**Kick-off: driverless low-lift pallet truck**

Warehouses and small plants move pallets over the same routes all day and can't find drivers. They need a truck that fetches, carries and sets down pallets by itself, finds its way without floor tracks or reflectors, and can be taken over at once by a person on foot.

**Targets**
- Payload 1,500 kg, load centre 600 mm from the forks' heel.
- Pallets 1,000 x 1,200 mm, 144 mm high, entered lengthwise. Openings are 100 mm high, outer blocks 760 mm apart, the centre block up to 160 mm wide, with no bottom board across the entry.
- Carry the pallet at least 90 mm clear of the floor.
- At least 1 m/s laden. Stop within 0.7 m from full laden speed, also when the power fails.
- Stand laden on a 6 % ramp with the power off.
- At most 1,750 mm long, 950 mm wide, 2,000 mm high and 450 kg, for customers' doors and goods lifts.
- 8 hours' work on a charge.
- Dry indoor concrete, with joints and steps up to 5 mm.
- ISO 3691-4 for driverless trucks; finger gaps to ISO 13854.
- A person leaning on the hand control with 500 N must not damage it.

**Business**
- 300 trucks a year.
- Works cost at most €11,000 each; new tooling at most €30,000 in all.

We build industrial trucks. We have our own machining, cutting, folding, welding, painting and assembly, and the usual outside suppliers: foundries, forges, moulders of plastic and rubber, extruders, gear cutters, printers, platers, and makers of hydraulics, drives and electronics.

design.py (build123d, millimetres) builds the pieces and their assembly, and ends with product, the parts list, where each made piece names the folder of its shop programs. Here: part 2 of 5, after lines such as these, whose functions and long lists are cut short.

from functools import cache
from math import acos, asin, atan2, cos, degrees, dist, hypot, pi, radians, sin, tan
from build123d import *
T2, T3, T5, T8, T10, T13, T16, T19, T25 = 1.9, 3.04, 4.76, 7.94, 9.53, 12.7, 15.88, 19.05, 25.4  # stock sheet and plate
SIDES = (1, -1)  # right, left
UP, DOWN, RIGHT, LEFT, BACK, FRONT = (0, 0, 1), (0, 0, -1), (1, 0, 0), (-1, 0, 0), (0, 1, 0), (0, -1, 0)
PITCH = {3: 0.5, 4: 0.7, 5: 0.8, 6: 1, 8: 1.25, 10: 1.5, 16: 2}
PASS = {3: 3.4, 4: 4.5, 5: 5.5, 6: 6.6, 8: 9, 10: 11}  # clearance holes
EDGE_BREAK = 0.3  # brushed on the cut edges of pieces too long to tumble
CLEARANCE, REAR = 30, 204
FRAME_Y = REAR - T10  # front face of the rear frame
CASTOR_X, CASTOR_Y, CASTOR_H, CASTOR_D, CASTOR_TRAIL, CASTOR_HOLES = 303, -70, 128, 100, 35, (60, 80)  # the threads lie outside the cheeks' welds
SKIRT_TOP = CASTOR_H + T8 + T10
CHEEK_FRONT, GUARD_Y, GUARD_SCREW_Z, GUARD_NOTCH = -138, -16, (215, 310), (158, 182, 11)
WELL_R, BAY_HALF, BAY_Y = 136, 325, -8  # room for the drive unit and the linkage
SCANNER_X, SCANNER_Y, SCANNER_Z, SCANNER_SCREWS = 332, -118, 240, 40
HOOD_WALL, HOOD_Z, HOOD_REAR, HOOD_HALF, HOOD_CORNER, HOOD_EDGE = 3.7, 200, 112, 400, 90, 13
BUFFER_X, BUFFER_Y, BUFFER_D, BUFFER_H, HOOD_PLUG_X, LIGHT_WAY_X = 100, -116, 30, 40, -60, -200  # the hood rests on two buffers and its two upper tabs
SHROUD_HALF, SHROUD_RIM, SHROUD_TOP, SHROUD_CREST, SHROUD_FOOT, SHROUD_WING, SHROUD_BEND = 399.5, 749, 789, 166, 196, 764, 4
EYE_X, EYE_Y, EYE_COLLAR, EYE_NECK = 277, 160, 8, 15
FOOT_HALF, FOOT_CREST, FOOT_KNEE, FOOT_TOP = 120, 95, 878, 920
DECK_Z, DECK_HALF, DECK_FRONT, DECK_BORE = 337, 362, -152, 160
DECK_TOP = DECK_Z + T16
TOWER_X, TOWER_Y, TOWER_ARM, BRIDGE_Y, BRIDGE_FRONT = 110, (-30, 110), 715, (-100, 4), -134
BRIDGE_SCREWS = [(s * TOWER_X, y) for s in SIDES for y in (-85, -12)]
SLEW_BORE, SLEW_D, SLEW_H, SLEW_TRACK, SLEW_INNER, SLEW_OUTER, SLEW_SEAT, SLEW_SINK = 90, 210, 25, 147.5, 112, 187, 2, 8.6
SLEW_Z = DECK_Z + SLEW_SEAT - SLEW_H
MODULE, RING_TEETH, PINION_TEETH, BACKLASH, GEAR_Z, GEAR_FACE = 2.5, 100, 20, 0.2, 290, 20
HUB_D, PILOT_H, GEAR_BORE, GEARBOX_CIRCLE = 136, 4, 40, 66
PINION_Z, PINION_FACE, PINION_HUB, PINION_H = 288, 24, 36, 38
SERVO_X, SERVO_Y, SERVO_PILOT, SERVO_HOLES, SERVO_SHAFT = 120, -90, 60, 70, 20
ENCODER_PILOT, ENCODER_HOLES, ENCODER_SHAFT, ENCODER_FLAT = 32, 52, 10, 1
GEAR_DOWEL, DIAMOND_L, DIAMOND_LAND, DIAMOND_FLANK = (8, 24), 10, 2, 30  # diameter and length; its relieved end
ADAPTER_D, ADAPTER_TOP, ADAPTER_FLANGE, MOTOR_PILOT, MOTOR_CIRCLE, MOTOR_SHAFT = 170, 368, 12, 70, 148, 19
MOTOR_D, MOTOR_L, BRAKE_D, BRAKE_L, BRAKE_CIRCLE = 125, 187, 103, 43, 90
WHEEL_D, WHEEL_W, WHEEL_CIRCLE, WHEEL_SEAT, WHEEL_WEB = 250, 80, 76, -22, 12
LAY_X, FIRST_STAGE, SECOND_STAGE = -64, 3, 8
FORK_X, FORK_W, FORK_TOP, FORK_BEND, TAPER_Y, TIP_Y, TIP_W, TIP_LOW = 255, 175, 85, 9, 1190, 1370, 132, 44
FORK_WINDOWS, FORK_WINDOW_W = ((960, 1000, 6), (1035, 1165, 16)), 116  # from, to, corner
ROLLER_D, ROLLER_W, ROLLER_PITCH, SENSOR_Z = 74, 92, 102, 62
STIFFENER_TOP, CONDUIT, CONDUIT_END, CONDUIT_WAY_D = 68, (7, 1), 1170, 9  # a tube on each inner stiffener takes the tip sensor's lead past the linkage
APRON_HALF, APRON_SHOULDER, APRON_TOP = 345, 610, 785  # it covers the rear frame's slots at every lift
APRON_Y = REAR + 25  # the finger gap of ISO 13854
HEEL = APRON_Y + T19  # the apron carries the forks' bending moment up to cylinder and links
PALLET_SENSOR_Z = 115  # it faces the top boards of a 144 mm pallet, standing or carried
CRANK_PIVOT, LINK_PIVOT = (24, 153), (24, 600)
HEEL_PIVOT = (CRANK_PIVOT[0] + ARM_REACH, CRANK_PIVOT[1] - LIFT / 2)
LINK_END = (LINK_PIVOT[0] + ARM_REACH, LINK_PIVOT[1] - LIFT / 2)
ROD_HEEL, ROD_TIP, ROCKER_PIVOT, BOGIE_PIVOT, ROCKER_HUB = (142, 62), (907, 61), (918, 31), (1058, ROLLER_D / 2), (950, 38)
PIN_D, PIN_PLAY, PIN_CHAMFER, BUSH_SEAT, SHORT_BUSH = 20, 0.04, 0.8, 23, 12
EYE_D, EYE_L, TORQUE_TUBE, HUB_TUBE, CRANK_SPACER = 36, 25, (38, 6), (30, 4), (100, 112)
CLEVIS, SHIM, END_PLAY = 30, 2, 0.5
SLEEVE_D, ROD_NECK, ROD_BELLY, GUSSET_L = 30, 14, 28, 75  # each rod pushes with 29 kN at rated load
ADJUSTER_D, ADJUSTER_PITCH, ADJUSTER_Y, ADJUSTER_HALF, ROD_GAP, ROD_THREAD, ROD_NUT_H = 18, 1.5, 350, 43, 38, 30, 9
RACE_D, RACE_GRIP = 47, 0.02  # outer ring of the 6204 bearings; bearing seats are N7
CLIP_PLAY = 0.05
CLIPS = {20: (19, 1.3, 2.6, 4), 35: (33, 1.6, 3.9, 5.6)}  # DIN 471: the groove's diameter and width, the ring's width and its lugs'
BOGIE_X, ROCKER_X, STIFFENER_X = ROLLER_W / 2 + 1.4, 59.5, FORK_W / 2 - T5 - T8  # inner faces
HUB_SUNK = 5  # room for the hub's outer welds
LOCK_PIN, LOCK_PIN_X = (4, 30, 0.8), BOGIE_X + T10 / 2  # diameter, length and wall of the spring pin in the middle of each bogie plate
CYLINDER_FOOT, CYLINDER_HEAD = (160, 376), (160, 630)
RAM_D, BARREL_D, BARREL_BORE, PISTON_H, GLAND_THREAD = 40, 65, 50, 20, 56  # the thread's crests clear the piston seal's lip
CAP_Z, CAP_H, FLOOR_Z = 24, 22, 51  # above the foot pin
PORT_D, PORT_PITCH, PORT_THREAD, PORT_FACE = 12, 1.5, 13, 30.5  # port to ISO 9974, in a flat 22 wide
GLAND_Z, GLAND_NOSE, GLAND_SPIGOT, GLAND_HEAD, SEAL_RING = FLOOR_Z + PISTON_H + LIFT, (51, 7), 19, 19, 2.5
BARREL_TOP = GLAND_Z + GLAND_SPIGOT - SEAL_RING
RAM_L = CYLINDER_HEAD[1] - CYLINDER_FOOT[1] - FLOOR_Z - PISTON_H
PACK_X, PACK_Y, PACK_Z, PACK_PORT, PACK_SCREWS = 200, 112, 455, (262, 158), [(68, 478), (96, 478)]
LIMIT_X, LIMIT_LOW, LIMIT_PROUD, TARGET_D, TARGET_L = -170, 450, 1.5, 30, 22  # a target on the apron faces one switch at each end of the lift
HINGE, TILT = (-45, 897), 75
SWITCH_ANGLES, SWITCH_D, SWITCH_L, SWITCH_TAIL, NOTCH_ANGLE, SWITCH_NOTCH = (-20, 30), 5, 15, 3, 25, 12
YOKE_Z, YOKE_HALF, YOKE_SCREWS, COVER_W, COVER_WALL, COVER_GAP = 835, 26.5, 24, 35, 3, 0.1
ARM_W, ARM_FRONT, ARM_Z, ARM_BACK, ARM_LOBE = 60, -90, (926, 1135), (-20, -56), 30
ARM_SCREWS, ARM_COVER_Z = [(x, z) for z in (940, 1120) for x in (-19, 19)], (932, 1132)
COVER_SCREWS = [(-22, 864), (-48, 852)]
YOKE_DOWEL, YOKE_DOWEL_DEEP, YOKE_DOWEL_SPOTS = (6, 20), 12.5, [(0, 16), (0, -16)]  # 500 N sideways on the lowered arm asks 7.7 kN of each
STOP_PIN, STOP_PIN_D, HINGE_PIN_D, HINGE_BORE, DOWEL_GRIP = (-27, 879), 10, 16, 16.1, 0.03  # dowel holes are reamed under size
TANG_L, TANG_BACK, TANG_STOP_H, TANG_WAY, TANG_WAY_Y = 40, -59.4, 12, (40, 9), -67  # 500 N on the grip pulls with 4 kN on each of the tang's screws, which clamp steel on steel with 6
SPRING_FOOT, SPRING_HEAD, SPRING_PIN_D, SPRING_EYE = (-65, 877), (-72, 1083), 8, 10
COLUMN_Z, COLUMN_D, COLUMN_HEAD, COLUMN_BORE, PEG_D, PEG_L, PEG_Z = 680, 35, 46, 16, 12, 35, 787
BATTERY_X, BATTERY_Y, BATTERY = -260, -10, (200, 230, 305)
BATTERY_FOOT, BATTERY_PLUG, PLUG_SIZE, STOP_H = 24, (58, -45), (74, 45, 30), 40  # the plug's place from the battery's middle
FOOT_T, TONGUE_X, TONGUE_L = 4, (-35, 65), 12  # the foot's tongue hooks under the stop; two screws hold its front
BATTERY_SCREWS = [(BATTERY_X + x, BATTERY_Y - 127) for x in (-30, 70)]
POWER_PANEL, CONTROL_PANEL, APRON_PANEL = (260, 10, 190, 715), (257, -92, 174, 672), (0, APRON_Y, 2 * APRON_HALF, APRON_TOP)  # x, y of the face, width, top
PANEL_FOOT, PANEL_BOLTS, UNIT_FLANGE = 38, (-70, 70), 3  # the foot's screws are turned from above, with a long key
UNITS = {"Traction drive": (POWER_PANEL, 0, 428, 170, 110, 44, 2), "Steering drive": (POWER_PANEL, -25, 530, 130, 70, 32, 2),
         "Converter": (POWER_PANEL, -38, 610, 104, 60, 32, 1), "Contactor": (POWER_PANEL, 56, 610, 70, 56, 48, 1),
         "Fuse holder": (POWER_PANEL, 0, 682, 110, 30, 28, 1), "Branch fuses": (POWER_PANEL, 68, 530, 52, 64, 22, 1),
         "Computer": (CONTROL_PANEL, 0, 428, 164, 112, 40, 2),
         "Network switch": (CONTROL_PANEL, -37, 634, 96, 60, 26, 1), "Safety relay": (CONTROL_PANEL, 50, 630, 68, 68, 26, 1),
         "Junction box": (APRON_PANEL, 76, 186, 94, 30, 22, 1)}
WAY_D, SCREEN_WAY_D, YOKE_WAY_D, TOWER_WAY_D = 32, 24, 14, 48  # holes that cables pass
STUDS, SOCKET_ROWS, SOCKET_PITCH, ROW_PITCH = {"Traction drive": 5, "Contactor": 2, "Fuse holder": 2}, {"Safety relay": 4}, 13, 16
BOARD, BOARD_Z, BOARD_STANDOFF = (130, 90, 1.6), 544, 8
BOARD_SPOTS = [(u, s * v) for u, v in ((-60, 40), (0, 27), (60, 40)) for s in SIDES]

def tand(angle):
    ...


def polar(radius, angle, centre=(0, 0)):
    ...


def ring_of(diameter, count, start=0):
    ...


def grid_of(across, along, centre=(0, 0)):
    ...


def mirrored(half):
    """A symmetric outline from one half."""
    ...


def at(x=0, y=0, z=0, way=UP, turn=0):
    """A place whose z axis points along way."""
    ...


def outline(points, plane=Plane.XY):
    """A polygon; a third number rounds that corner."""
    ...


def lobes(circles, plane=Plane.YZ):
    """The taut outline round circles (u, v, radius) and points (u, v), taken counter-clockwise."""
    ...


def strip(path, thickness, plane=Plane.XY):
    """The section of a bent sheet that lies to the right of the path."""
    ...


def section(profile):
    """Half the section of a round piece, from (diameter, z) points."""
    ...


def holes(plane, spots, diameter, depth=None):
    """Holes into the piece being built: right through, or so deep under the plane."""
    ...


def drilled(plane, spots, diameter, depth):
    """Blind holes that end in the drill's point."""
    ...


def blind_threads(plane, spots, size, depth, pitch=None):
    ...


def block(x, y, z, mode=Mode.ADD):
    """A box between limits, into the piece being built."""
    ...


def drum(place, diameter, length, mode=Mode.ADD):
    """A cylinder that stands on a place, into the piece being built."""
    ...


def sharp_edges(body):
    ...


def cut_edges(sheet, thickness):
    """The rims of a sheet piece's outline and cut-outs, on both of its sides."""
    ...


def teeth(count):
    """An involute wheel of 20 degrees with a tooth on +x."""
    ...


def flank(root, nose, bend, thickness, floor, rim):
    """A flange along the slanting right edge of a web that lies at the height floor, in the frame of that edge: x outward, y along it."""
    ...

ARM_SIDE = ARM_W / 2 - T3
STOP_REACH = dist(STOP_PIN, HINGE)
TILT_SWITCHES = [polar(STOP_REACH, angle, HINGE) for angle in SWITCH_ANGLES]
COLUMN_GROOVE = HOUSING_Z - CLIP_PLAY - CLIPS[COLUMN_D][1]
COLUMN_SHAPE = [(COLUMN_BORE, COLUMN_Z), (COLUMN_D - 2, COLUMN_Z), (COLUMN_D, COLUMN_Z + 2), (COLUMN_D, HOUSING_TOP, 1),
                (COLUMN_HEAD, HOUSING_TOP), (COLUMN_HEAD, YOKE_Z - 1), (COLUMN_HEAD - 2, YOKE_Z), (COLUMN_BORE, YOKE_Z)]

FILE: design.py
def make_column():  # hollow for the tiller's leads
    with BuildPart() as column:
        revolve(section(COLUMN_SHAPE))
        circlip_groove(COLUMN_D, COLUMN_GROOVE)
        blind_threads(Plane.XY.offset(YOKE_Z), grid_of(YOKE_SCREWS, YOKE_SCREWS), 6, 14)
        drilled(Plane.XY.offset(YOKE_Z), YOKE_DOWEL_SPOTS, YOKE_DOWEL[0] - DOWEL_GRIP, YOKE_DOWEL_DEEP + 0.5)
        drum(at(z=PEG_Z, way=BACK), PEG_D - DOWEL_GRIP, COLUMN_HEAD, Mode.SUBTRACT)
    return column.part


def make_yoke_base():
    with BuildPart() as base:
        with BuildSketch():
            add(outline(mirrored([(YOKE_HALF, -25, 4), (YOKE_HALF, 34, 2)])))
        extrude(amount=T8)
        holes(Plane.XY, grid_of(YOKE_SCREWS, YOKE_SCREWS), PASS[6])
        holes(Plane.XY, [(0, 0)], YOKE_WAY_D)
        holes(Plane.XY, YOKE_DOWEL_SPOTS, YOKE_DOWEL[0] - DOWEL_GRIP)  # reamed together with the column
    return base.part


def make_yoke_cheek():
    foot = YOKE_Z + T8
    with BuildPart() as cheek:
        extrude(lobes([(-56, foot), (-16, foot), *[(*spot, 7) for spot in TILT_SWITCHES], (*HINGE, 20), (*SPRING_FOOT, 10), (-56, 864)]), T8 / 2, both=True)
        for spot, diameter in ((HINGE, HINGE_PIN_D), (STOP_PIN, STOP_PIN_D), (SPRING_FOOT, SPRING_PIN_D)):
            holes(Plane.YZ, [spot], diameter - DOWEL_GRIP)
        holes(Plane.YZ, COVER_SCREWS, 4)
        holes(Plane.YZ, TILT_SWITCHES, SWITCH_D)
    return cheek.part


def make_tiller_arm():
    stop = degrees(atan2(STOP_PIN[1] - HINGE[1], STOP_PIN[0] - HINGE[0]))
    with BuildPart() as arm:
        channel = mirrored([(ARM_W / 2, 0), (ARM_W / 2, ARM_FRONT, 3 + T3)])
        extrude(strip(channel, T3, Plane.XY.offset(YOKE_Z)), ARM_Z[1] - YOKE_Z)
        with BuildSketch(Plane.YZ):
            add(lobes([(*HINGE, ARM_LOBE), (ARM_BACK[0], ARM_Z[0]), (ARM_BACK[1], ARM_Z[1]), (ARM_FRONT - 1, ARM_Z[1]), (ARM_FRONT - 1, ARM_Z[0]), (ARM_FRONT + 10, ARM_Z[0])], Plane.XY))
            add(outline([HINGE, *[polar(50, stop - TILT * k / 2, HINGE) for k in range(3)]]), mode=Mode.SUBTRACT)  # this notch ends on the stop pin both ways
            with Locations(STOP_PIN, polar(STOP_REACH, stop - TILT, HINGE)):
                Circle(STOP_PIN_D / 2, mode=Mode.SUBTRACT)
            with Locations(HINGE):
                Circle(STOP_REACH - STOP_PIN_D / 2)
            with Locations(polar(STOP_REACH + 5, NOTCH_ANGLE, HINGE)):
                SlotCenterToCenter(10, SWITCH_NOTCH, NOTCH_ANGLE, mode=Mode.SUBTRACT)  # faces the second tilt switch when the arm is upright
        extrude(amount=ARM_W, both=True, mode=Mode.INTERSECT)
        holes(Plane.YZ, [HINGE], HINGE_BORE)
        holes(Plane.YZ, [SPRING_HEAD], SPRING_PIN_D - DOWEL_GRIP)
        holes(Plane.XZ.offset(-ARM_FRONT), ARM_SCREWS, PASS[5], T3)
    return arm.part


ARM_BACK_FACE = Plane((0, ARM_BACK[0], ARM_Z[0]), RIGHT, (0, ARM_Z[0] - ARM_Z[1], ARM_BACK[1] - ARM_BACK[0]))


def make_arm_back():
    with BuildPart() as back:
        block((-ARM_SIDE, ARM_SIDE), (6, ARM_Z[1] - ARM_Z[0] + 2), (0, T3))
    return back.part


def make_tang_stop():  # backs the lower end of the head's tang
    with BuildPart() as stop:
        block((-ARM_SIDE, ARM_SIDE), (0, T5), (0, TANG_STOP_H))
    return stop.part


def make_arm_cover():
    with BuildPart() as cover:
        block((-YOKE_HALF, YOKE_HALF), (ARM_FRONT - T3, ARM_FRONT), ARM_COVER_Z)
        fillet(cover.edges().filter_by(Axis.Y), 2)
        holes(Plane.XZ, ARM_SCREWS, PASS[5])
    return cover.part


def make_hinge_shield():
    inner = [(ARM_FRONT, ARM_Z[0] + 2), (ARM_FRONT - 8, ARM_Z[0] - 6, 5), (ARM_FRONT - 4, 905)]
    with BuildPart() as shield:
        extrude(strip(inner, T2, Plane.YZ), YOKE_HALF, both=True)
    return shield.part


def yoke_skin():
    """The right cover, solid; it tapers toward its side."""
    profile = [(-110, 848), (-92, YOKE_Z), (-26, YOKE_Z), (2, 862, 30), (2, 905, 40), (-3, 934), (-22, 932), (-28, 880, 26), (-110, 884)]
    with BuildPart() as skin:
        extrude(outline(profile, Plane.YZ.offset(COVER_GAP)), COVER_W, dir=RIGHT, taper=1)
        extrude(outline([(0, -105), (COVER_W, -104, 12), (COVER_W, -5, 8), (0, -4)], Plane.XY.offset(YOKE_Z - 5)), 110, dir=UP, mode=Mode.INTERSECT)
    return skin.part


def make_yoke_cover(side=1):
    inner = COVER_W - COVER_WALL
    with BuildPart() as cover:
        add(yoke_skin())
        extrude(outline([(0, -102), (inner, -101, 9), (inner, -8, 5), (0, -7)], Plane.XY.offset(YOKE_Z - 5)), 110, dir=UP, mode=Mode.SUBTRACT)
        extrude(outline([(0, 858), (inner, 859), (inner, 900), (0, 900)], Plane.XZ.offset(90)), 20, dir=FRONT, mode=Mode.SUBTRACT)  # the arm comes down into this gap
        for y, z in COVER_SCREWS:
            with Locations(at(YOKE_HALF, y, z, RIGHT)):
                Cone(4.5, 4.8, inner - YOKE_HALF + 1, align=(Align.CENTER, Align.CENTER, Align.MIN))
                Cone(PASS[4] / 2 + 0.1, PASS[4] / 2 - 0.05, COVER_W - YOKE_HALF, align=(Align.CENTER, Align.CENTER, Align.MIN), mode=Mode.SUBTRACT)
        if side < 0:
            mirror(about=Plane.YZ, mode=Mode.REPLACE)
    return cover.part


def make_left_yoke_cover():
    return make_yoke_cover(-1)


# ---------------------------------------------------------------- drive frame

SERVO_SCREWS = grid_of(SERVO_HOLES, SERVO_HOLES, (SERVO_X, SERVO_Y))
ENCODER_SCREWS = grid_of(ENCODER_HOLES, ENCODER_HOLES, (-SERVO_X, SERVO_Y))
PANEL_SCREWS = [(x + u, y + PANEL_FOOT - 13) for x, y, _, _ in (POWER_PANEL, CONTROL_PANEL) for u in PANEL_BOLTS]
SLEW_PILOT, SERVO_SEAT, ENCODER_SEAT = SLEW_D + 0.06, SERVO_PILOT + 0.05, ENCODER_PILOT + 0.05
DECK_THREADS = {8: ring_of(SLEW_OUTER, 12) + BATTERY_SCREWS + PANEL_SCREWS, 6: SERVO_SCREWS, 5: ENCODER_SCREWS}
DECK_WAY, DECK_WAY_D, TOWER_WAY = (146, 30), 22, (62, 680)  # cable ways


def make_deck():
    with BuildPart() as deck:
        extrude(outline(mirrored([(DECK_HALF, DECK_FRONT, 80), (DECK_HALF, FRAME_Y)]), Plane.XY.offset(DECK_Z)), T16)
        holes(Plane.XY, [(0, 0)], DECK_BORE)
        drum(at(z=DECK_Z), SLEW_PILOT, SLEW_SEAT, Mode.SUBTRACT)  # pilot of the slewing bearing
        holes(Plane.XY, [(SERVO_X, SERVO_Y)], SERVO_SEAT)
        holes(Plane.XY, [(-SERVO_X, SERVO_Y)], ENCODER_SEAT)
        for size, spots in DECK_THREADS.items():
            holes(Plane.XY, spots, size)
        holes(Plane.XY, [DECK_WAY], DECK_WAY_D)
    return deck.part


def make_cheek():
    with BuildPart() as cheek:
        extrude(lobes([(CHEEK_FRONT, SKIRT_TOP), (BAY_Y + 2, SKIRT_TOP), (*CRANK_PIVOT, 29), (120, DECK_Z), (CHEEK_FRONT, DECK_Z)]), T13 / 2, both=True)
        holes(Plane.YZ, [CRANK_PIVOT], EYE_D + 0.3)
        blind_threads(Plane.XZ.offset(-CHEEK_FRONT), [(0, z) for z in GUARD_SCREW_Z], 5, 11)
    return cheek.part


def make_tower():
    top = SHROUD_TOP - T3
    with BuildPart() as tower:
        extrude(outline([(TOWER_Y[0], DECK_TOP), (TOWER_Y[1], DECK_TOP), (TOWER_Y[1], TOWER_ARM - 25, 20), (135, TOWER_ARM, 20), (FRAME_Y, TOWER_ARM), (FRAME_Y, top),
                         (HOOD_REAR + 8, top), (BRIDGE_Y[1] + 4, TOWER_ARM), (BRIDGE_Y[0], TOWER_ARM), (BRIDGE_Y[0], 682, 10), (TOWER_Y[0], 655, 30)], Plane.YZ), T13 / 2, both=True)
        holes(Plane.YZ, [LINK_PIVOT], EYE_D + 0.3)
        holes(Plane.YZ, PACK_SCREWS, PASS[10])
        holes(Plane.YZ, [TOWER_WAY], TOWER_WAY_D)
        blind_threads(Plane.XY.offset(TOWER_ARM), [(0, y) for _, y in BRIDGE_SCREWS[:2]], 6, 13)
    return tower.part


def make_pivot_eye():
    with BuildPart() as eye:
        Cylinder(EYE_D / 2, EYE_L)
        Hole(BUSH_SEAT / 2)
        chamfer(eye.edges().filter_by(GeomType.CIRCLE), 0.5)
    return eye.part


def make_foot_lug():
    y, z = CYLINDER_FOOT
    with BuildPart() as lug:
        extrude(lobes([(y - 32, DECK_TOP), (y + 32, DECK_TOP), (y, z, 20)]), T10 / 2, both=True)
        holes(Plane.YZ, [CYLINDER_FOOT], PIN_D)
    return lug.part


def make_battery_stop():
    """The battery slides along its long leg until its foot meets the short one, with its tongue in the notch."""
    x, y = BATTERY_X + BATTERY[0] / 2 + 0.5 + T5, BATTERY_Y + BATTERY[1] / 2 + BATTERY_FOOT + T5
    with BuildPart() as stop:
        extrude(strip([(BATTERY_X - 60, y), (x, y, 6 + T5), (x, BATTERY_Y - BATTERY[1] / 2)], T5, Plane.XY.offset(DECK_TOP)), STOP_H, dir=UP)
        block((BATTERY_X + TONGUE_X[0] - 2, BATTERY_X + TONGUE_X[1] + 2), (y - T5, y), (DECK_TOP, DECK_TOP + FOOT_T + 0.5), Mode.SUBTRACT)
    return stop.part


def make_scanner_shelf():
    with BuildPart() as shelf:
        with BuildSketch():
            add(outline([(FORK_X + T13 / 2 - SCANNER_X, -18), (30, -18, 8), (30, 18, 8), (FORK_X + T13 / 2 - SCANNER_X, 18)]))
        extrude(amount=T5)
        holes(Plane.XY, ring_of(SCANNER_SCREWS, 2), PASS[4])
    return shelf.part


def unit_face(name):
    """The plane on its panel that a unit stands on."""
    (x, y, _, _), u, z = UNITS[name][:3]
    return Plane((x + u, y, z), RIGHT, FRONT)


def unit_spots(name):
    width, height, _, rows = UNITS[name][3:]
    return [(s * (width / 2 - 6), v) for s in SIDES for v in ((0,), (8 - height / 2, height / 2 - 8))[rows - 1]]


def unit_ports(name):
    """Its studs or sockets."""
    width, height = UNITS[name][3:5]
    count = STUDS.get(name, (width - 24) // SOCKET_PITCH)
    pitch, v = ((width - 44) / (count - 1), 0) if name in STUDS else (SOCKET_PITCH, height / 2 - 10)
    return [(pitch * (k - (count - 1) / 2), v - ROW_PITCH * row) for row in range(SOCKET_ROWS.get(name, 1)) for k in range(count)]


BOARD_FACE = Plane((CONTROL_PANEL[0], CONTROL_PANEL[1], BOARD_Z), RIGHT, FRONT)


def make_power_panel(panel=POWER_PANEL):
    x, y, width, top = panel
    with BuildPart() as plate:
        extrude(strip([(y + PANEL_FOOT, DECK_TOP), (y, DECK_TOP, 6 + T5), (y, top)], T5, Plane.YZ.offset(x)), width / 2, both=True)
        holes(Plane.XY, [(x + u, y + PANEL_FOOT - 13) for u in PANEL_BOLTS], PASS[8])
        for name in UNITS:
            if UNITS[name][0] == panel:
                holes(unit_face(name), unit_spots(name), 4, T5)
        if panel == CONTROL_PANEL:
            holes(BOARD_FACE, BOARD_SPOTS, 3, T5)
    return plate.part


def make_control_panel():
    return make_power_panel(CONTROL_PANEL)


def make_io_board():
    with BuildPart() as board:
        with BuildSketch():
            Rectangle(*BOARD[:2])
        extrude(amount=BOARD[2])
        holes(Plane.XY, BOARD_SPOTS, 3.2)
    return board.part


# ---------------------------------------------------------------- steering

GEAR_TOP = SLEW_Z + PILOT_H
GEAR_SPOTS, ADAPTER_SPOTS, GEARBOX_SPOTS = ring_of(SLEW_INNER, 6), ring_of(SLEW_INNER, 6, 30), ring_of(GEARBOX_CIRCLE, 6, 30)
# The gearbox is centred by its spigot and clocked by one diamond pin; its six screws, at 17 kN each, grip with 500 N m against the steering's peak of 300
MOTOR_SPOTS, DOWEL_SPOTS = ring_of(MOTOR_CIRCLE, 4, 45), [(GEARBOX_CIRCLE / 2, 0)]
SPIGOT_D = SLEW_BORE - 0.04
KEY_W, KEY_TOP, SET_SCREW_Z = 6, 12.8, 31  # keyway to DIN 6885


def gear_blank(rim):
    return [(GEAR_BORE, GEAR_Z + 0.5), (GEAR_BORE + 1, GEAR_Z), (rim, GEAR_Z), (rim, GEAR_Z + GEAR_FACE), (HUB_D, GEAR_Z + GEAR_FACE), (HUB_D, SLEW_Z),
            (SPIGOT_D, SLEW_Z), (SPIGOT_D, GEAR_TOP - 0.5), (SPIGOT_D - 1, GEAR_TOP), (GEAR_BORE, GEAR_TOP)]


def make_ring_gear():
    with BuildPart() as gear:
        revolve(section(gear_blank(HUB_D + 20)))
        extrude(Pos(0, 0, GEAR_Z) * (teeth(RING_TEETH) - Face(Wire.make_circle(HUB_D / 2))), GEAR_FACE, dir=UP)
        holes(Plane.XY, GEAR_SPOTS + GEARBOX_SPOTS, PASS[8])
        holes(Plane.XY, DOWEL_SPOTS, GEAR_DOWEL[0] - DOWEL_GRIP)
        holes(Plane(at(z=GEAR_Z, way=DOWN)), GEAR_SPOTS, 14, SLEW_SINK)
    return gear.part


def make_steering_pinion(bore=SERVO_SHAFT):
    with BuildPart() as pinion:
        extrude(teeth(PINION_TEETH), PINION_FACE, dir=UP)
        drum(at(), PINION_HUB, PINION_H)
        holes(Plane.XY, [(0, 0)], bore)
        if bore == SERVO_SHAFT:
            block((0, KEY_TOP), (-KEY_W / 2, KEY_W / 2), (0, PINION_H), Mode.SUBTRACT)
        holes(Plane(at(0, PINION_HUB / 2, SET_SCREW_Z, BACK)), [(0, 0)], 6, PINION_HUB / 2)
    return pinion.part


def make_encoder_pinion():
    return make_steering_pinion(ENCODER_SHAFT)


SLEW_TOP = SLEW_Z + SLEW_H
ADAPTER_SEAT = ADAPTER_TOP - ADAPTER_FLANGE
ADAPTER = [(GEAR_BORE, SLEW_TOP - PILOT_H), (SPIGOT_D - 1, SLEW_TOP - PILOT_H), (SPIGOT_D, SLEW_TOP - PILOT_H + 0.5), (SPIGOT_D, SLEW_TOP), (HUB_D, SLEW_TOP),
           (HUB_D, ADAPTER_SEAT), (ADAPTER_D, ADAPTER_SEAT), (ADAPTER_D, ADAPTER_TOP), (MOTOR_PILOT + 1, ADAPTER_TOP), (MOTOR_PILOT, ADAPTER_TOP - 0.5),
           (MOTOR_PILOT, ADAPTER_TOP - 5), (GEAR_BORE, ADAPTER_TOP - 5)]


def make_motor_adapter():
    with BuildPart() as adapter:
        revolve(section(ADAPTER))
        holes(Plane.XY, ADAPTER_SPOTS, PASS[8])
        holes(Plane.XY.offset(ADAPTER_TOP), ADAPTER_SPOTS, 14, ADAPTER_FLANGE)
        holes(Plane.XY, MOTOR_SPOTS, 8)
    return adapter.part


# ---------------------------------------------------------------- fork frame

NOSE_Y = TIP_Y - T5
ROLLER_Y = [BOGIE_PIVOT[0] + s * ROLLER_PITCH / 2 for s in SIDES]
LEAD_WAY = (FORK_X - STIFFENER_X - T8 / 2, STIFFENER_TOP + CONDUIT[0] / 2)


def make_fork(deburred=True):
    with BuildPart() as fork:
        channel = mirrored([(-FORK_W / 2, CLEARANCE), (-FORK_W / 2, FORK_TOP, FORK_BEND + T5)])
        extrude(strip(channel, T5, Plane.XZ.offset(-TAPER_Y)), TAPER_Y - HEEL)
        for start, end, corner in FORK_WINDOWS:
            with BuildSketch(Plane.XY.offset(FORK_TOP)) as window, Locations((0, (start + end) / 2)):
                Rectangle(FORK_WINDOW_W, end - start)
                chamfer(window.vertices(), corner)
            extrude(amount=-T5, mode=Mode.SUBTRACT)
        holes(Plane.YZ, [ROCKER_PIVOT], 30)  # clears the rocker pin's circlips
        holes(Plane.YZ, [(985, 41)], 9)
        if deburred:
            chamfer([e for e in sharp_edges(fork.part) if e.center().Y > HEEL + 1], EDGE_BREAK)  # its heel is welded to the apron
    return fork.part


def make_fork_tip():
    bend = FORK_BEND + T5
    root, nose = (FORK_W / 2 - bend, TAPER_Y), (TIP_W / 2 - bend, NOSE_Y - 2)
    side, frame = flank(root, nose, bend, T5, FORK_TOP, CLEARANCE)
    length = dist(root, nose)
    with BuildPart() as tip:
        add(frame * side)
        extrude(outline([(0, CLEARANCE), (length, CLEARANCE), (length, TIP_LOW)], Plane(frame * Plane.YZ.location)), 2 * bend, dir=Plane(frame).x_dir, mode=Mode.SUBTRACT)
        mirror(about=Plane.YZ)
        extrude(outline(mirrored([root, nose, (nose[0], NOSE_Y)]), Plane.XY.offset(FORK_TOP)), -T5)
    return tip.part


def make_fork_nose():
    with BuildPart() as nose:
        extrude(outline(mirrored([(TIP_W / 2, TIP_LOW, 2), (TIP_W / 2, FORK_TOP, FORK_BEND + T5)]), Plane.XZ), -T5)
        holes(Plane.XZ, [(0, SENSOR_Z)], 18)  # M18 sensor
    return nose.part


def make_stiffener(deburred=True):
    y, top = ROCKER_PIVOT[0], STIFFENER_TOP
    with BuildPart() as bar:
        extrude(outline([(HEEL, CLEARANCE), (y - 88, CLEARANCE), (y - 55, 10, 30), (y + 25, 10, 30), (y + 55, CLEARANCE), (TAPER_Y - 10, CLEARANCE), (TAPER_Y - 10, top), (HEEL, top)], Plane.YZ), T8 / 2, both=True)
        holes(Plane.YZ, [ROCKER_PIVOT], PIN_D)
        if deburred:
            chamfer(cut_edges(bar.part, T8), EDGE_BREAK)
    return bar.part


def make_lead_conduit():
    with BuildPart() as conduit:
        drum(at(), CONDUIT[0], CONDUIT_END - APRON_Y)
        Hole(CONDUIT[0] / 2 - CONDUIT[1])
    return conduit.part


def make_apron(deburred=True):
    with BuildPart() as apron:
        notch = [(FORK_X - 20, CLEARANCE), (FORK_X - 20, 75, 14), (FORK_X + 20, 75, 14), (FORK_X + 20, CLEARANCE)]  # for the push rod
        extrude(outline(mirrored([*notch, (APRON_HALF, CLEARANCE), (APRON_HALF, APRON_SHOULDER, 20), (FOOT_HALF, APRON_TOP, 20)]), Plane.XZ.offset(-HEEL)), T19)
        holes(Plane.XZ, mirrored([LEAD_WAY]), CONDUIT_WAY_D)
        if deburred:
            chamfer(sharp_edges(apron.part), EDGE_BREAK)
        holes(Plane.XZ, [(0, PALLET_SENSOR_Z)], 18)
        holes(unit_face("Junction box"), unit_spots("Junction box"), 4)
    return apron.part


def make_switch_target():
    with BuildPart() as target:
        drum(at(), TARGET_D, TARGET_L)
    return target.part


def make_heel_lug():
    y, z = HEEL_PIVOT
    with BuildPart() as lug:
        extrude(lobes([(APRON_Y, FORK_TOP), (APRON_Y, 175), (y - 10, z + 13, 27), (y, z, 21), (y + 8, z, 21)]), T25 / 2, both=True)
        holes(Plane.YZ, [HEEL_PIVOT], BUSH_SEAT)
    return lug.part


def make_link_lug():  # raised, its sloping top stays a finger's gap under the end of its slot
    with BuildPart() as lug:
        extrude(lobes([(APRON_Y, LINK_END[1] - 80), (APRON_Y, LINK_END[1]), (*LINK_END, 29)]), T13 / 2, both=True)
        holes(Plane.YZ, [LINK_END], EYE_D + 0.3)
    return lug.part


def make_head_lug():
    y, z = CYLINDER_HEAD
    with BuildPart() as lug:
        knee, foot = (y + BARREL_D / 2 + 1, z - 21), z - 190
        extrude(lobes([(APRON_Y, foot), (APRON_Y, z + 21), (y, z, 21), knee, (knee[0], z - 110), (APRON_Y - 8, foot)]), T10 / 2, both=True)
        fillet(lug.edges().filter_by(Axis.X).sort_by_distance((0, *knee))[0], 10)
        holes(Plane.YZ, [CYLINDER_HEAD], PIN_D)
    return lug.part


# ---------------------------------------------------------------- lift linkage

def make_crank_plate():
    with BuildPart() as crank:
        extrude(lobes([(*CRANK_PIVOT, 21), (*ROD_HEEL, 22), (*HEEL_PIVOT, 28)]), T10 / 2, both=True)
        holes(Plane.YZ, [CRANK_PIVOT, ROD_HEEL, HEEL_PIVOT], PIN_D)
    return crank.part


TUBE_HALF = FORK_X - CLEVIS / 2 - T10


def make_torque_tube():
    with BuildPart() as tube:
        Cylinder(TORQUE_TUBE[0] / 2, 2 * TUBE_HALF)
        Hole(TORQUE_TUBE[0] / 2 - TORQUE_TUBE[1])
    return tube.part


def make_crank_spacer():
    with BuildPart() as spacer:
        Cylinder(SLEEVE_D / 2, CLEVIS)
    return spacer.part


def make_link_plate():
    with BuildPart() as link:
        extrude(lobes([(*LINK_PIVOT, 21), (*LINK_END, 21)]), T10 / 2, both=True)
        holes(Plane.YZ, [LINK_PIVOT, LINK_END], PIN_D)
    return link.part


EYE_END, ROD_START = (at(0, ADJUSTER_Y - way[1] * ROD_GAP / 2, ROD_HEEL[1], way) for way in (BACK, FRONT))


def rod_side(stations):
    """The outline of a rod from (y, z, height) stations."""
    return outline([(y, z - s * height / 2) for s in SIDES for y, z, height in stations[::s]])


def make_rod_eye():
    y, z = ROD_HEEL
    with BuildPart() as eye:
        with BuildSketch(Plane.YZ):
            add(rod_side([(y, z, ROD_NECK), (HEEL, z, ROD_NECK), (HEEL + 40, z, ROD_BELLY), (EYE_END.position.Y, z, ROD_BELLY)]))
            with Locations(ROD_HEEL):
                Circle(EYE_D / 2)
        extrude(amount=T25 / 2, both=True)
        holes(Plane.YZ, [ROD_HEEL], BUSH_SEAT)
        blind_threads(Plane(EYE_END), [(0, 0)], ADJUSTER_D, ROD_THREAD, ADJUSTER_PITCH)  # left-hand
    return eye.part


def make_push_rod(deburred=True):
    (tip, z), (_, start, high) = ROD_TIP, ROD_START.position
    with BuildPart() as rod:
        with BuildSketch(Plane.YZ):
            add(rod_side([(start, high, ROD_BELLY), (tip - 190, high, ROD_BELLY), (tip - 30, z, ROD_NECK), (tip, z, ROD_NECK)]))
            with Locations(ROD_TIP):
                Circle(SLEEVE_D / 2, mode=Mode.SUBTRACT)
        extrude(amount=T25 / 2, both=True)
        blind_threads(Plane(ROD_START), [(0, 0)], ADJUSTER_D, ROD_THREAD, ADJUSTER_PITCH)
        if deburred:
            chamfer([e for e in cut_edges(rod.part, T25) if e.geom_type == GeomType.LINE], EDGE_BREAK)  # its saddle is welded
    return rod.part

SLEEVE_HALF, HUB_HALF, KNUCKLE_SEAT = ROCKER_X - SHIM - END_PLAY, ROCKER_X + T13 - HUB_SUNK, PIN_D - PIN_PLAY - DOWEL_GRIP


def make_rod_sleeve():
    with BuildPart() as sleeve:
        Cylinder(SLEEVE_D / 2, 2 * SLEEVE_HALF)
        Hole(BUSH_SEAT / 2)
        chamfer(sleeve.edges().filter_by(GeomType.CIRCLE), 0.5)
    return sleeve.part


def make_rod_gusset():  # leads the rod's push out to a bush of the sleeve
    root, end, face = T25 / 2, SLEEVE_HALF - 3, -SLEEVE_D / 2
    with BuildPart() as gusset:
        extrude(outline([(root, face), (root, face - GUSSET_L), (root + 5, face - GUSSET_L), (end, face - 8), (end, face)]), T10 / 2, both=True)
    return gusset.part


def make_rocker_arm():
    with BuildPart() as arm:
        extrude(lobes([(*ROCKER_PIVOT, 20), (*BOGIE_PIVOT, 20), (*ROD_TIP, 15)]), T13 / 2, both=True)
        holes(Plane.YZ, [ROCKER_PIVOT, BOGIE_PIVOT], BUSH_SEAT)
        holes(Plane.YZ, [ROD_TIP], KNUCKLE_SEAT)
        holes(Plane.YZ, [ROCKER_HUB], HUB_TUBE[0] + 0.3)
    return arm.part


def make_rocker_hub():  # passes through both arms, and is welded to each from both sides
    with BuildPart() as hub:
        Cylinder(HUB_TUBE[0] / 2, 2 * HUB_HALF)
        Hole(HUB_TUBE[0] / 2 - HUB_TUBE[1])
    return hub.part


BOGIE_H = 36


def make_bogie_plate():
    with BuildPart() as plate:
        with BuildSketch(Plane.YZ):
            SlotCenterToCenter(ROLLER_PITCH, BOGIE_H)
        extrude(amount=T10 / 2, both=True)
        holes(Plane.YZ, [(k * ROLLER_PITCH / 2, 0) for k in (-1, 0, 1)], PIN_D)
        holes(Plane.XY, [(0, 0)], LOCK_PIN[0])
    return plate.part


def circlip_groove(diameter, z):
    """A DIN 471 groove from z upward, into the piece being built."""
    floor, width = CLIPS[diameter][:2]
    revolve(section([(floor, z), (diameter + 1, z), (diameter + 1, z + width), (floor, z + width)]), mode=Mode.SUBTRACT)


# Each pin: its nominal diameter, half its length, and half the width between its circlips
PINS = {"Pivot pin": (PIN_D, 29, CLEVIS / 2 + T10 + END_PLAY), "Cross shaft": (PIN_D, FORK_X + 31, FORK_X + CLEVIS / 2 + T10 + SHIM),
        "Rocker pin": (PIN_D, FORK_W / 2, FORK_W / 2 - T5 + END_PLAY), "Roller axle": (PIN_D, BOGIE_X + T10, ROLLER_W / 2),
        "Plain pin": (PIN_D, ROCKER_X + T13, 0), "Bogie pin": (PIN_D, ROCKER_X + T13, 0)}


def make_pin(name):
    diameter, half, grip = PINS[name]
    with BuildPart() as pin:
        Cylinder((diameter - PIN_PLAY) / 2, 2 * half)
        chamfer(pin.edges().filter_by(GeomType.CIRCLE), PIN_CHAMFER)
        if grip:
            circlip_groove(diameter, grip + CLIP_PLAY)
            circlip_groove(diameter, -grip - CLIP_PLAY - CLIPS[diameter][1])
    return pin.part


def make_pivot_pin():
    return make_pin("Pivot pin")


def make_cross_shaft():
    return make_pin("Cross shaft")


def make_rocker_pin():
    return make_pin("Rocker pin")


def make_roller_axle():
    return make_pin("Roller axle")


def make_plain_pin():  # the knuckle's; it is pressed into the rocker's arms, and lies between the fork's stiffeners at every lift
    return make_pin("Plain pin")


def make_bogie_pin():  # a spring pin through each bogie plate keeps it from turning and walking
    with BuildPart() as pin:
        add(make_pin("Bogie pin"))
        holes(Plane.YZ, [(0, s * LOCK_PIN_X) for s in SIDES], LOCK_PIN[0])
    return pin.part


# ---------------------------------------------------------------- lift cylinder, heights above its foot pin

PORT_Z, SEAM_Z = CAP_Z + CAP_H / 2, CAP_Z + CAP_H
RUN_OUT_D, RUN_OUT_Z = BARREL_BORE + 0.6, FLOOR_Z + 2  # the bore is ground after the cap is welded on, and its wheel runs out here
CAP = [(0, EYE_D / 2), (24, EYE_D / 2), (24, CAP_Z), (BARREL_D - 2, CAP_Z), (BARREL_D, CAP_Z + 1), (BARREL_D, SEAM_Z), (RUN_OUT_D - 0.1, SEAM_Z), (RUN_OUT_D - 0.1, FLOOR_Z), (0, FLOOR_Z)]
GLAND_PITCH, GLAND_RELIEF, LEAD_IN, LEAD_IN_L = 1.5, (GLAND_THREAD - 2.4, 3), 20, 5.5
THREAD_RELIEF = (GLAND_THREAD + 0.4, GLAND_Z + 1.5, GLAND_Z + GLAND_NOSE[1])  # diameter, from, to
BORE_MOUTH, BORE_TOP = (BARREL_BORE + 2 * LEAD_IN_L * tand(LEAD_IN), THREAD_RELIEF[1]), THREAD_RELIEF[1] - LEAD_IN_L  # a cone of 20 degrees leads the piston seal in
VENT = at(0, -BARREL_D / 2, sum(THREAD_RELIEF[1:]) / 2, FRONT)
GLAND_NECK = GLAND_Z + GLAND_SPIGOT
SEAL_GROOVE, WIPER_GROOVE, PISTON_GROOVE = (50, GLAND_NECK + 3, 7.5), (48, GLAND_NECK + 13, 4), (40, 3.5, 7.5)  # diameter, from, width
RAM_FLATS, RAM_EYE, RAM_END, STUD, STUD_L, STUD_RELIEF = 25, 24, 20, 16, 22, (13, 4)


def make_cylinder_cap():
    with BuildPart() as cap:
        revolve(section(CAP))
        port = Plane(at(PORT_FACE, 0, PORT_Z, RIGHT))
        split(bisect_by=port, keep=Keep.BOTTOM)  # the flat that the fitting seals on
        blind_threads(port, [(0, 0)], PORT_D, PORT_THREAD, PORT_PITCH)
        drilled(port, [(0, 0)], 6, PORT_FACE + 4)
        drilled(Plane.XY.offset(FLOOR_Z), [(0, 0)], 6, FLOOR_Z - PORT_Z)
    return cap.part


def make_cylinder_barrel():
    relief, start, end = THREAD_RELIEF
    with BuildPart() as barrel:
        revolve(section([(RUN_OUT_D, SEAM_Z), (BARREL_D, SEAM_Z), (BARREL_D, BARREL_TOP), (GLAND_THREAD, BARREL_TOP), (GLAND_THREAD, end), (relief, end), (relief, start),
                         BORE_MOUTH, (BARREL_BORE, BORE_TOP), (BARREL_BORE, RUN_OUT_Z + 0.5), (RUN_OUT_D, RUN_OUT_Z)]))
        holes(Plane(VENT).offset(1), [(0, 0)], 5, 8)  # breather of the rod side
    return barrel.part


GLAND = [(RAM_D + 0.03, GLAND_Z), (GLAND_NOSE[0], GLAND_Z), (GLAND_NOSE[0], THREAD_RELIEF[2]), (GLAND_THREAD - 2, THREAD_RELIEF[2]), (GLAND_THREAD, THREAD_RELIEF[2] + 1),
         (GLAND_THREAD, GLAND_NECK), (BARREL_D, GLAND_NECK), (BARREL_D, GLAND_NECK + GLAND_HEAD - 1), (BARREL_D - 2, GLAND_NECK + GLAND_HEAD), (RAM_D + 0.03, GLAND_NECK + GLAND_HEAD)]


def make_gland():
    with BuildPart() as gland:
        revolve(section(GLAND))
        floor, start = GLAND_RELIEF[0], GLAND_NECK - GLAND_RELIEF[1]
        revolve(section([(floor, start), (BARREL_D, start), (BARREL_D, GLAND_NECK), (floor, GLAND_NECK)]), mode=Mode.SUBTRACT)
        for diameter, z, width in (SEAL_GROOVE, WIPER_GROOVE):
            drum(at(z=z), diameter, width, Mode.SUBTRACT)
        drilled(Plane.XY.offset(GLAND_NECK + GLAND_HEAD), ring_of(56, 2, 90), 4, 5)  # for a pin spanner
    return gland.part


PISTON_D, PISTON_RECESS, SPANNER_SPOTS = BARREL_BORE - 0.06, (36, 1), ring_of(26, 2)
PISTON = [(0, PISTON_RECESS[1]), PISTON_RECESS, (PISTON_RECESS[0], 0), (PISTON_D - 1, 0), (PISTON_D, 0.5), (PISTON_D, PISTON_H - 0.5), (PISTON_D - 1, PISTON_H), (STUD, PISTON_H),
          (STUD, PISTON_H + STUD_L - 1.5), (STUD - 3, PISTON_H + STUD_L), (0, PISTON_H + STUD_L)]


def make_piston():
    with BuildPart() as piston:
        revolve(section(PISTON))
        for floor, start, width in (PISTON_GROOVE, (STUD_RELIEF[0], PISTON_H, STUD_RELIEF[1])):
            revolve(section([(floor, start), (BARREL_D, start), (BARREL_D, start + width), (floor, start + width)]), mode=Mode.SUBTRACT)
        drilled(Plane(at(z=PISTON_RECESS[1], way=DOWN)), SPANNER_SPOTS, 5, 6)  # for a pin spanner
    return piston.part


RAM = [(0, 0), (RAM_D - PIN_PLAY - 2, 0), (RAM_D - PIN_PLAY, 1), (RAM_D - PIN_PLAY, RAM_L + RAM_END - 4), (RAM_D - 3, RAM_L + RAM_END), (0, RAM_L + RAM_END)]


def make_piston_rod():
    with BuildPart() as rod:
        revolve(section(RAM))
        for s in SIDES:
            block((s * RAM_FLATS / 2, s * RAM_D), (-RAM_D, RAM_D), (RAM_L - RAM_EYE, RAM_L + RAM_END), Mode.SUBTRACT)
        holes(Plane.YZ, [(0, RAM_L)], BUSH_SEAT)
        blind_threads(Plane(at(way=DOWN)), [(0, 0)], STUD, STUD_L + 2 * PITCH[STUD])
    return rod.part


# ---------------------------------------------------------------- standard parts

SCREW_HEADS = {"ISO4762": {3: (5.5, 3, 2.5), 4: (7, 4, 3), 5: (8.5, 5, 4), 6: (10, 6, 5), 8: (13, 8, 6), 10: (16, 10, 8)},
               "ISO7380": {3: (5.7, 1.65, 2), 4: (7.6, 2.2, 2.5), 5: (9.5, 2.75, 3), 6: (10.5, 3.3, 4), 8: (14, 4.4, 5)}}  # head diameter, head height, key


@cache
def make_screw(standard, size, length):
    with BuildPart() as screw:
        shank = [(0, -length), (size - 1, -length), (size, 0.5 - length), (size, 0)]
        if standard == "ISO4026":
            head, high, key = size, 0, size / 2
            revolve(section([*shank, (0, 0)]))
        else:
            head, high, key = SCREW_HEADS[standard][size]
            crown = [(head, 0.9 * high), (0.9 * head, high)] if standard == "ISO4762" else [(head, 0.2 * high), (0.85 * head, 0.55 * high), (0.5 * head, high)]
            revolve(section([*shank, (head, 0), *crown, (0, high)]))
        with BuildSketch(Plane.XY.offset(high)):
            RegularPolygon(key / 2, 6, major_radius=False)
        extrude(amount=-0.5 * max(high, key), mode=Mode.SUBTRACT)
    return screw.part


@cache
def make_sleeve(bore, outside, length, edge=0.3):
    """Bushes, spacers, shim, sealing and bearing rings; they stand on z = 0."""
    with BuildPart() as sleeve:
        drum(at(), outside, length)
        Hole(bore / 2)
        chamfer(sleeve.edges().filter_by(GeomType.CIRCLE), edge)
    return sleeve.part


@cache
def make_dowel(diameter, length):
    with BuildPart() as dowel:
        drum(at(), diameter, length)
        chamfer(dowel.edges().filter_by(GeomType.CIRCLE), 0.6)
    return dowel.part


def make_diamond_pin():  # it is pressed in with its two lands across the line to the spigot
    radius = GEAR_DOWEL[0] / 2
    reach = radius * cos(asin(DIAMOND_LAND / 2 / radius))
    corner = DIAMOND_LAND / 2 + reach * tand(DIAMOND_FLANK)
    with BuildPart() as pin:
        add(make_dowel(*GEAR_DOWEL))
        with BuildSketch():
            Circle(2 * radius)
            add(outline([(corner, 0), (0, corner / tand(DIAMOND_FLANK)), (-corner, 0), (0, -corner / tand(DIAMOND_FLANK))]), mode=Mode.SUBTRACT)
        extrude(amount=DIAMOND_L, mode=Mode.SUBTRACT)
    return pin.part


def make_lock_pin():
    diameter, length, wall = LOCK_PIN
    with BuildPart() as pin:
        Cylinder(diameter / 2, length)
        chamfer(pin.edges().filter_by(GeomType.CIRCLE), wall / 2)
        Hole(diameter / 2 - wall)
        block((-0.25, 0.25), (-diameter, 0), (-length, length), Mode.SUBTRACT)
    return pin.part


@cache
def make_circlip(shaft):
    floor, groove, width, lug = CLIPS[shaft]
    inner = floor / 2
    with BuildPart() as clip:
        with BuildSketch():
            with Locations((0, 0.2 * width)):
                Circle(inner + 0.8 * width)
            with Locations((0, -inner)):
                Rectangle(2.9 * lug, 2.5 * lug)
            Circle(inner + lug, mode=Mode.INTERSECT)
            Circle(inner, mode=Mode.SUBTRACT)
            Rectangle(0.9 * lug, 2 * shaft, align=(Align.CENTER, Align.MAX), mode=Mode.SUBTRACT)
            with Locations(*[(s * 0.95 * lug, -inner - 0.35 * lug) for s in SIDES]):
                Circle(lug / 4, mode=Mode.SUBTRACT)
        extrude(amount=groove - 0.1)
    return clip.part


def make_rod_adjuster():
    with BuildPart() as adjuster:
        Cylinder(ADJUSTER_D / 2, 2 * ADJUSTER_HALF)
        chamfer(adjuster.edges().filter_by(GeomType.CIRCLE), 1)
        with BuildSketch():
            RegularPolygon(11, 6, major_radius=False)
        extrude(amount=6, both=True)
    return adjuster.part


def make_hood_buffer():
    with BuildPart() as buffer:
        revolve(section([(0, -10), (8, -10), (8, 0), (BUFFER_D, 0), (BUFFER_D, BUFFER_H, 6), (0, BUFFER_H)]))
    return buffer.part


def make_eye_bolt():  # the captive screw that a lifting eye swivels on
    head, top = EYE_NECK + 2, EYE_COLLAR + 4
    with BuildPart() as bolt:
        revolve(section([(0, -17), (10, -17), (10, 0), (EYE_NECK, 0), (EYE_NECK, EYE_COLLAR), (head, EYE_COLLAR), (head, top, 1.5), (0, top)]))
        with BuildSketch(Plane.XY.offset(top)):
            RegularPolygon(3, 6, major_radius=False)
        extrude(amount=-6, mode=Mode.SUBTRACT)
    return bolt.part


def make_eye_ring():
    with BuildPart() as ring:
        revolve(section([(0, 0.2), (25, 0.2), (25, EYE_COLLAR - 0.1, 2), (0, EYE_COLLAR - 0.1)]))
        with Locations(at(z=23.5, way=BACK)):
            Torus(17.5, 5)
        drum(at(), EYE_NECK + 0.2, EYE_COLLAR, Mode.SUBTRACT)
        drum(at(z=EYE_COLLAR - 0.1), EYE_NECK + 2.4, 12, Mode.SUBTRACT)  # room for the screw's head
    return ring.part


def make_hex_spacer(size, length, stud=0):
    with BuildPart() as spacer:
        with BuildSketch():
            RegularPolygon(0.8 * size + 0.35, 6, major_radius=False)
        extrude(amount=length)
        if stud:
            drum(at(way=DOWN), size, stud)
        holes(Plane.XY.offset(length), [(0, 0)], size, length - (2 if stud else 0))
    return spacer.part


def make_cup_seal():
    """A U-cup with its lips up and spread; one size serves rod and piston."""
    inner, outer, high, spread = RAM_D, BARREL_BORE, SEAL_GROOVE[2], 1.3
    with BuildPart() as seal:
        revolve(section([(inner + 0.4, 0), (outer - 0.4, 0), (outer, 2), (outer + spread, 4), (outer + spread, high - 1), (outer - 1, high), (46.5, high), (45, 5.5), (43.5, high),
                         (inner + 1, high), (inner - spread, high - 1), (inner - spread, 4), (inner, 2)]))
    return seal.part


def make_breather():
    with BuildPart() as breather:
        revolve(section([(2.5, -3.5), (5, -3.5), (5, 0), (8, 0), (8, 4), (6.5, 4), (5, 12), (0, 12), (0, 9), (2.5, 9)]))
    return breather.part


def make_hose_fitting():
    with BuildPart() as fitting:
        revolve(section([(5, -11), (PORT_D, -11), (PORT_D, 0), (16, 0), (16, 28), (5, 28)]))
        with BuildSketch():
            RegularPolygon(8.5, 6, major_radius=False)
            Circle(2.5, mode=Mode.SUBTRACT)
        extrude(amount=12)
    return fitting.part


# ---------------------------------------------------------------- bought wheels and drives

def make_castor_plate():
    with BuildPart() as plate:
        with BuildSketch():
            RectangleRounded(85, 100, 8)
        extrude(amount=-3)
        revolve(section([(0, -3), (58, -3), (58, -8), (12, -8), (12, -17.2), (18, -17.2), (14, -20), (0, -20)]))  # upper race and king pin
        holes(Plane.XY, grid_of(*CASTOR_HOLES), PASS[8])
    return plate.part


CASTOR_AXLE = (CASTOR_TRAIL, CASTOR_D / 2 - CASTOR_H)


def make_castor_fork():
    with BuildPart() as fork:
        extrude(strip(mirrored([(-28, -CASTOR_H), (-28, -13, 7)]), 4, Plane.XZ), CASTOR_D, both=True)
        extrude(lobes([(-32, -13), (-32, -22), (*CASTOR_AXLE, 13), (20, -13)]), 30, both=True, mode=Mode.INTERSECT)
        drum(at(z=-13), 60, 4.8)
        holes(Plane.XY, [(0, 0)], 12.2)
        drum(at(-33, *CASTOR_AXLE, RIGHT), 12, 66)
        for s in SIDES:
            drum(at(s * 35, 14, -64), 20, 44)  # elastomer springs
    return fork.part


def make_castor_wheel():
    with BuildPart() as wheel:
        revolve(section([(12.1, -23.8), (24, -23.8), (24, -14), (76, -14), (76, -20), (CASTOR_D, -20, 5), (CASTOR_D, 20, 5), (76, 20), (76, 14), (24, 14), (24, 23.8), (12.1, 23.8)]))
    return wheel.part


def make_roller_tread():
    with BuildPart() as tread:
        Cylinder(ROLLER_D / 2, ROLLER_W)
        fillet(tread.edges().filter_by(GeomType.CIRCLE), 4)
        Hole(28)
    return tread.part


def make_roller_core():
    with BuildPart() as core:
        Cylinder(28, ROLLER_W)
        Hole(21)
        for way in (UP, DOWN):
            holes(Plane(at(z=way[2] * ROLLER_W / 2, way=way)), [(0, 0)], RACE_D - RACE_GRIP, 14)  # seats for 6204 bearings
    return core.part


def make_drive_tyre():
    with BuildPart() as tyre:
        Cylinder(WHEEL_D / 2, WHEEL_W)
        fillet(tyre.edges().filter_by(GeomType.CIRCLE), 8)
        Hole(100)
    return tyre.part


def make_drive_rim():
    half, web = WHEEL_W / 2, WHEEL_SEAT + WHEEL_WEB
    with BuildPart() as rim:
        revolve(section([(45.05, WHEEL_SEAT), (180, WHEEL_SEAT, 5), (184, -half), (200, -half), (200, half), (184, half), (180, web, 5), (45.05, web)]))
        holes(Plane.XY, ring_of(WHEEL_CIRCLE, 5), PASS[10])
    return rim.part


def make_slew_outer_ring():
    with BuildPart() as ring:
        inner, mid = SLEW_TRACK + 0.5, SLEW_H / 2
        revolve(section([(inner, 0), (SLEW_D, 0), (SLEW_D, SLEW_H - 1), (SLEW_D - 2, SLEW_H), (inner, SLEW_H), (inner, mid + 7), (inner + 14, mid), (inner, mid - 7)]))
        holes(Plane.XY, ring_of(SLEW_OUTER, 12), PASS[8])
        holes(Plane(at(way=DOWN)), ring_of(SLEW_OUTER, 12), 14, SLEW_SINK)
    return ring.part


def make_slew_inner_ring():
    with BuildPart() as ring:
        outer, mid = SLEW_TRACK - 0.5, SLEW_H / 2
        revolve(section([(SLEW_BORE, 0), (outer, 0), (outer, mid - 7.3), (outer + 14.6, mid), (outer, mid + 7.3), (outer, SLEW_H), (SLEW_BORE, SLEW_H)]))
        holes(Plane.XY, ring_of(SLEW_INNER, 12), 8)
    return ring.part


AXLE_Z = WHEEL_D / 2
STAGE_Z = (262, 276)  # the helical stage
INPUT_D = -2 * LAY_X / (1 + FIRST_STAGE)


def lay_shaft(play=0):
    return [(0, 160 - play), (16 + play, 160 - play), (16 + play, 186), (20 + play, 190), (20 + play, STAGE_Z[0] - play),
            (FIRST_STAGE * INPUT_D - 1 + play, STAGE_Z[0] - play), (FIRST_STAGE * INPUT_D - 1 + play, STAGE_Z[1] + play), (0, STAGE_Z[1] + play)]


def output_shaft(play=0):
    return [(0, -96 - play), (35 + play, -96 - play), (35 + play, -87 - play), (120 + play, -87 - play), (120 + play, -73 + play), (35 + play, -73 + play), (35 + play, -38), (0, -38)]


def make_gearbox_case():
    with BuildPart() as case:
        drum(at(-44, 0, AXLE_Z, LEFT), 148, 54)
        drum(at(-98, 0, AXLE_Z, LEFT), 132, 5)  # cover
        drum(at(-44, 0, AXLE_Z, RIGHT), 70, 5)  # bearing and lip seal
        extrude(outline(mirrored([(62, AXLE_Z), (42, STAGE_Z[0])]), Plane.YZ.offset(-44)), -42)
        extrude(lobes([(0, 0, 56), (LAY_X, 0, 53)], Plane.XY.offset(STAGE_Z[0] - 6)), GEAR_Z - STAGE_Z[0] + 6)
        drum(at(z=GEAR_Z), GEAR_BORE - 0.04, 8)
        for y, z in ring_of(116, 8, 22.5):
            drum(at(-103, y, AXLE_Z + z, LEFT), 10, 4)  # the cover's screws
        add(Pos(LAY_X, 0, 0) * revolve(section(lay_shaft(0.1)), mode=Mode.PRIVATE), mode=Mode.SUBTRACT)
        add(at(0, 0, AXLE_Z, RIGHT) * revolve(section(output_shaft(0.1)), mode=Mode.PRIVATE), mode=Mode.SUBTRACT)
        drum(at(z=STAGE_Z[0] - 0.1), INPUT_D + 2, STAGE_Z[1] - STAGE_Z[0] + 0.2, Mode.SUBTRACT)
        drum(at(z=STAGE_Z[1]), 30.1, 30, Mode.SUBTRACT)
        block((-74, -70), (-9, 9), (160, 186), Mode.SUBTRACT)
        holes(Plane.XY.offset(GEAR_Z), GEARBOX_SPOTS, 8, 13)
        holes(Plane.XY.offset(GEAR_Z), DOWEL_SPOTS, GEAR_DOWEL[0] + 0.03, DIAMOND_L + 1)
    return case.part


def make_gearbox_input():
    with BuildPart() as pinion:
        drum(at(z=STAGE_Z[0]), INPUT_D, STAGE_Z[1] - STAGE_Z[0])
        drum(at(z=STAGE_Z[1]), 30, 22)
        drum(at(z=STAGE_Z[0] + 4), MOTOR_SHAFT, 40, Mode.SUBTRACT)
        block((0, 12.3), (-KEY_W / 2, KEY_W / 2), (STAGE_Z[0] + 4, GEAR_Z + 10), Mode.SUBTRACT)
    return pinion.part


def make_gearbox_lay_shaft():
    with BuildPart() as shaft:
        revolve(section(lay_shaft()))
    return shaft.part


def make_gearbox_output():
    with BuildPart() as shaft:
        revolve(section(output_shaft()))
        drum(at(z=-38), 100, WHEEL_SEAT + 38)
        drum(at(z=WHEEL_SEAT), 45, WHEEL_WEB)
        holes(Plane.XY.offset(WHEEL_SEAT), ring_of(WHEEL_CIRCLE, 5), 10, WHEEL_SEAT + 38)
    return shaft.part


BRAKE_Z = ADAPTER_TOP + MOTOR_L
MOTOR_TOP, TERMINAL_TOP = BRAKE_Z + BRAKE_L, BRAKE_Z - 12
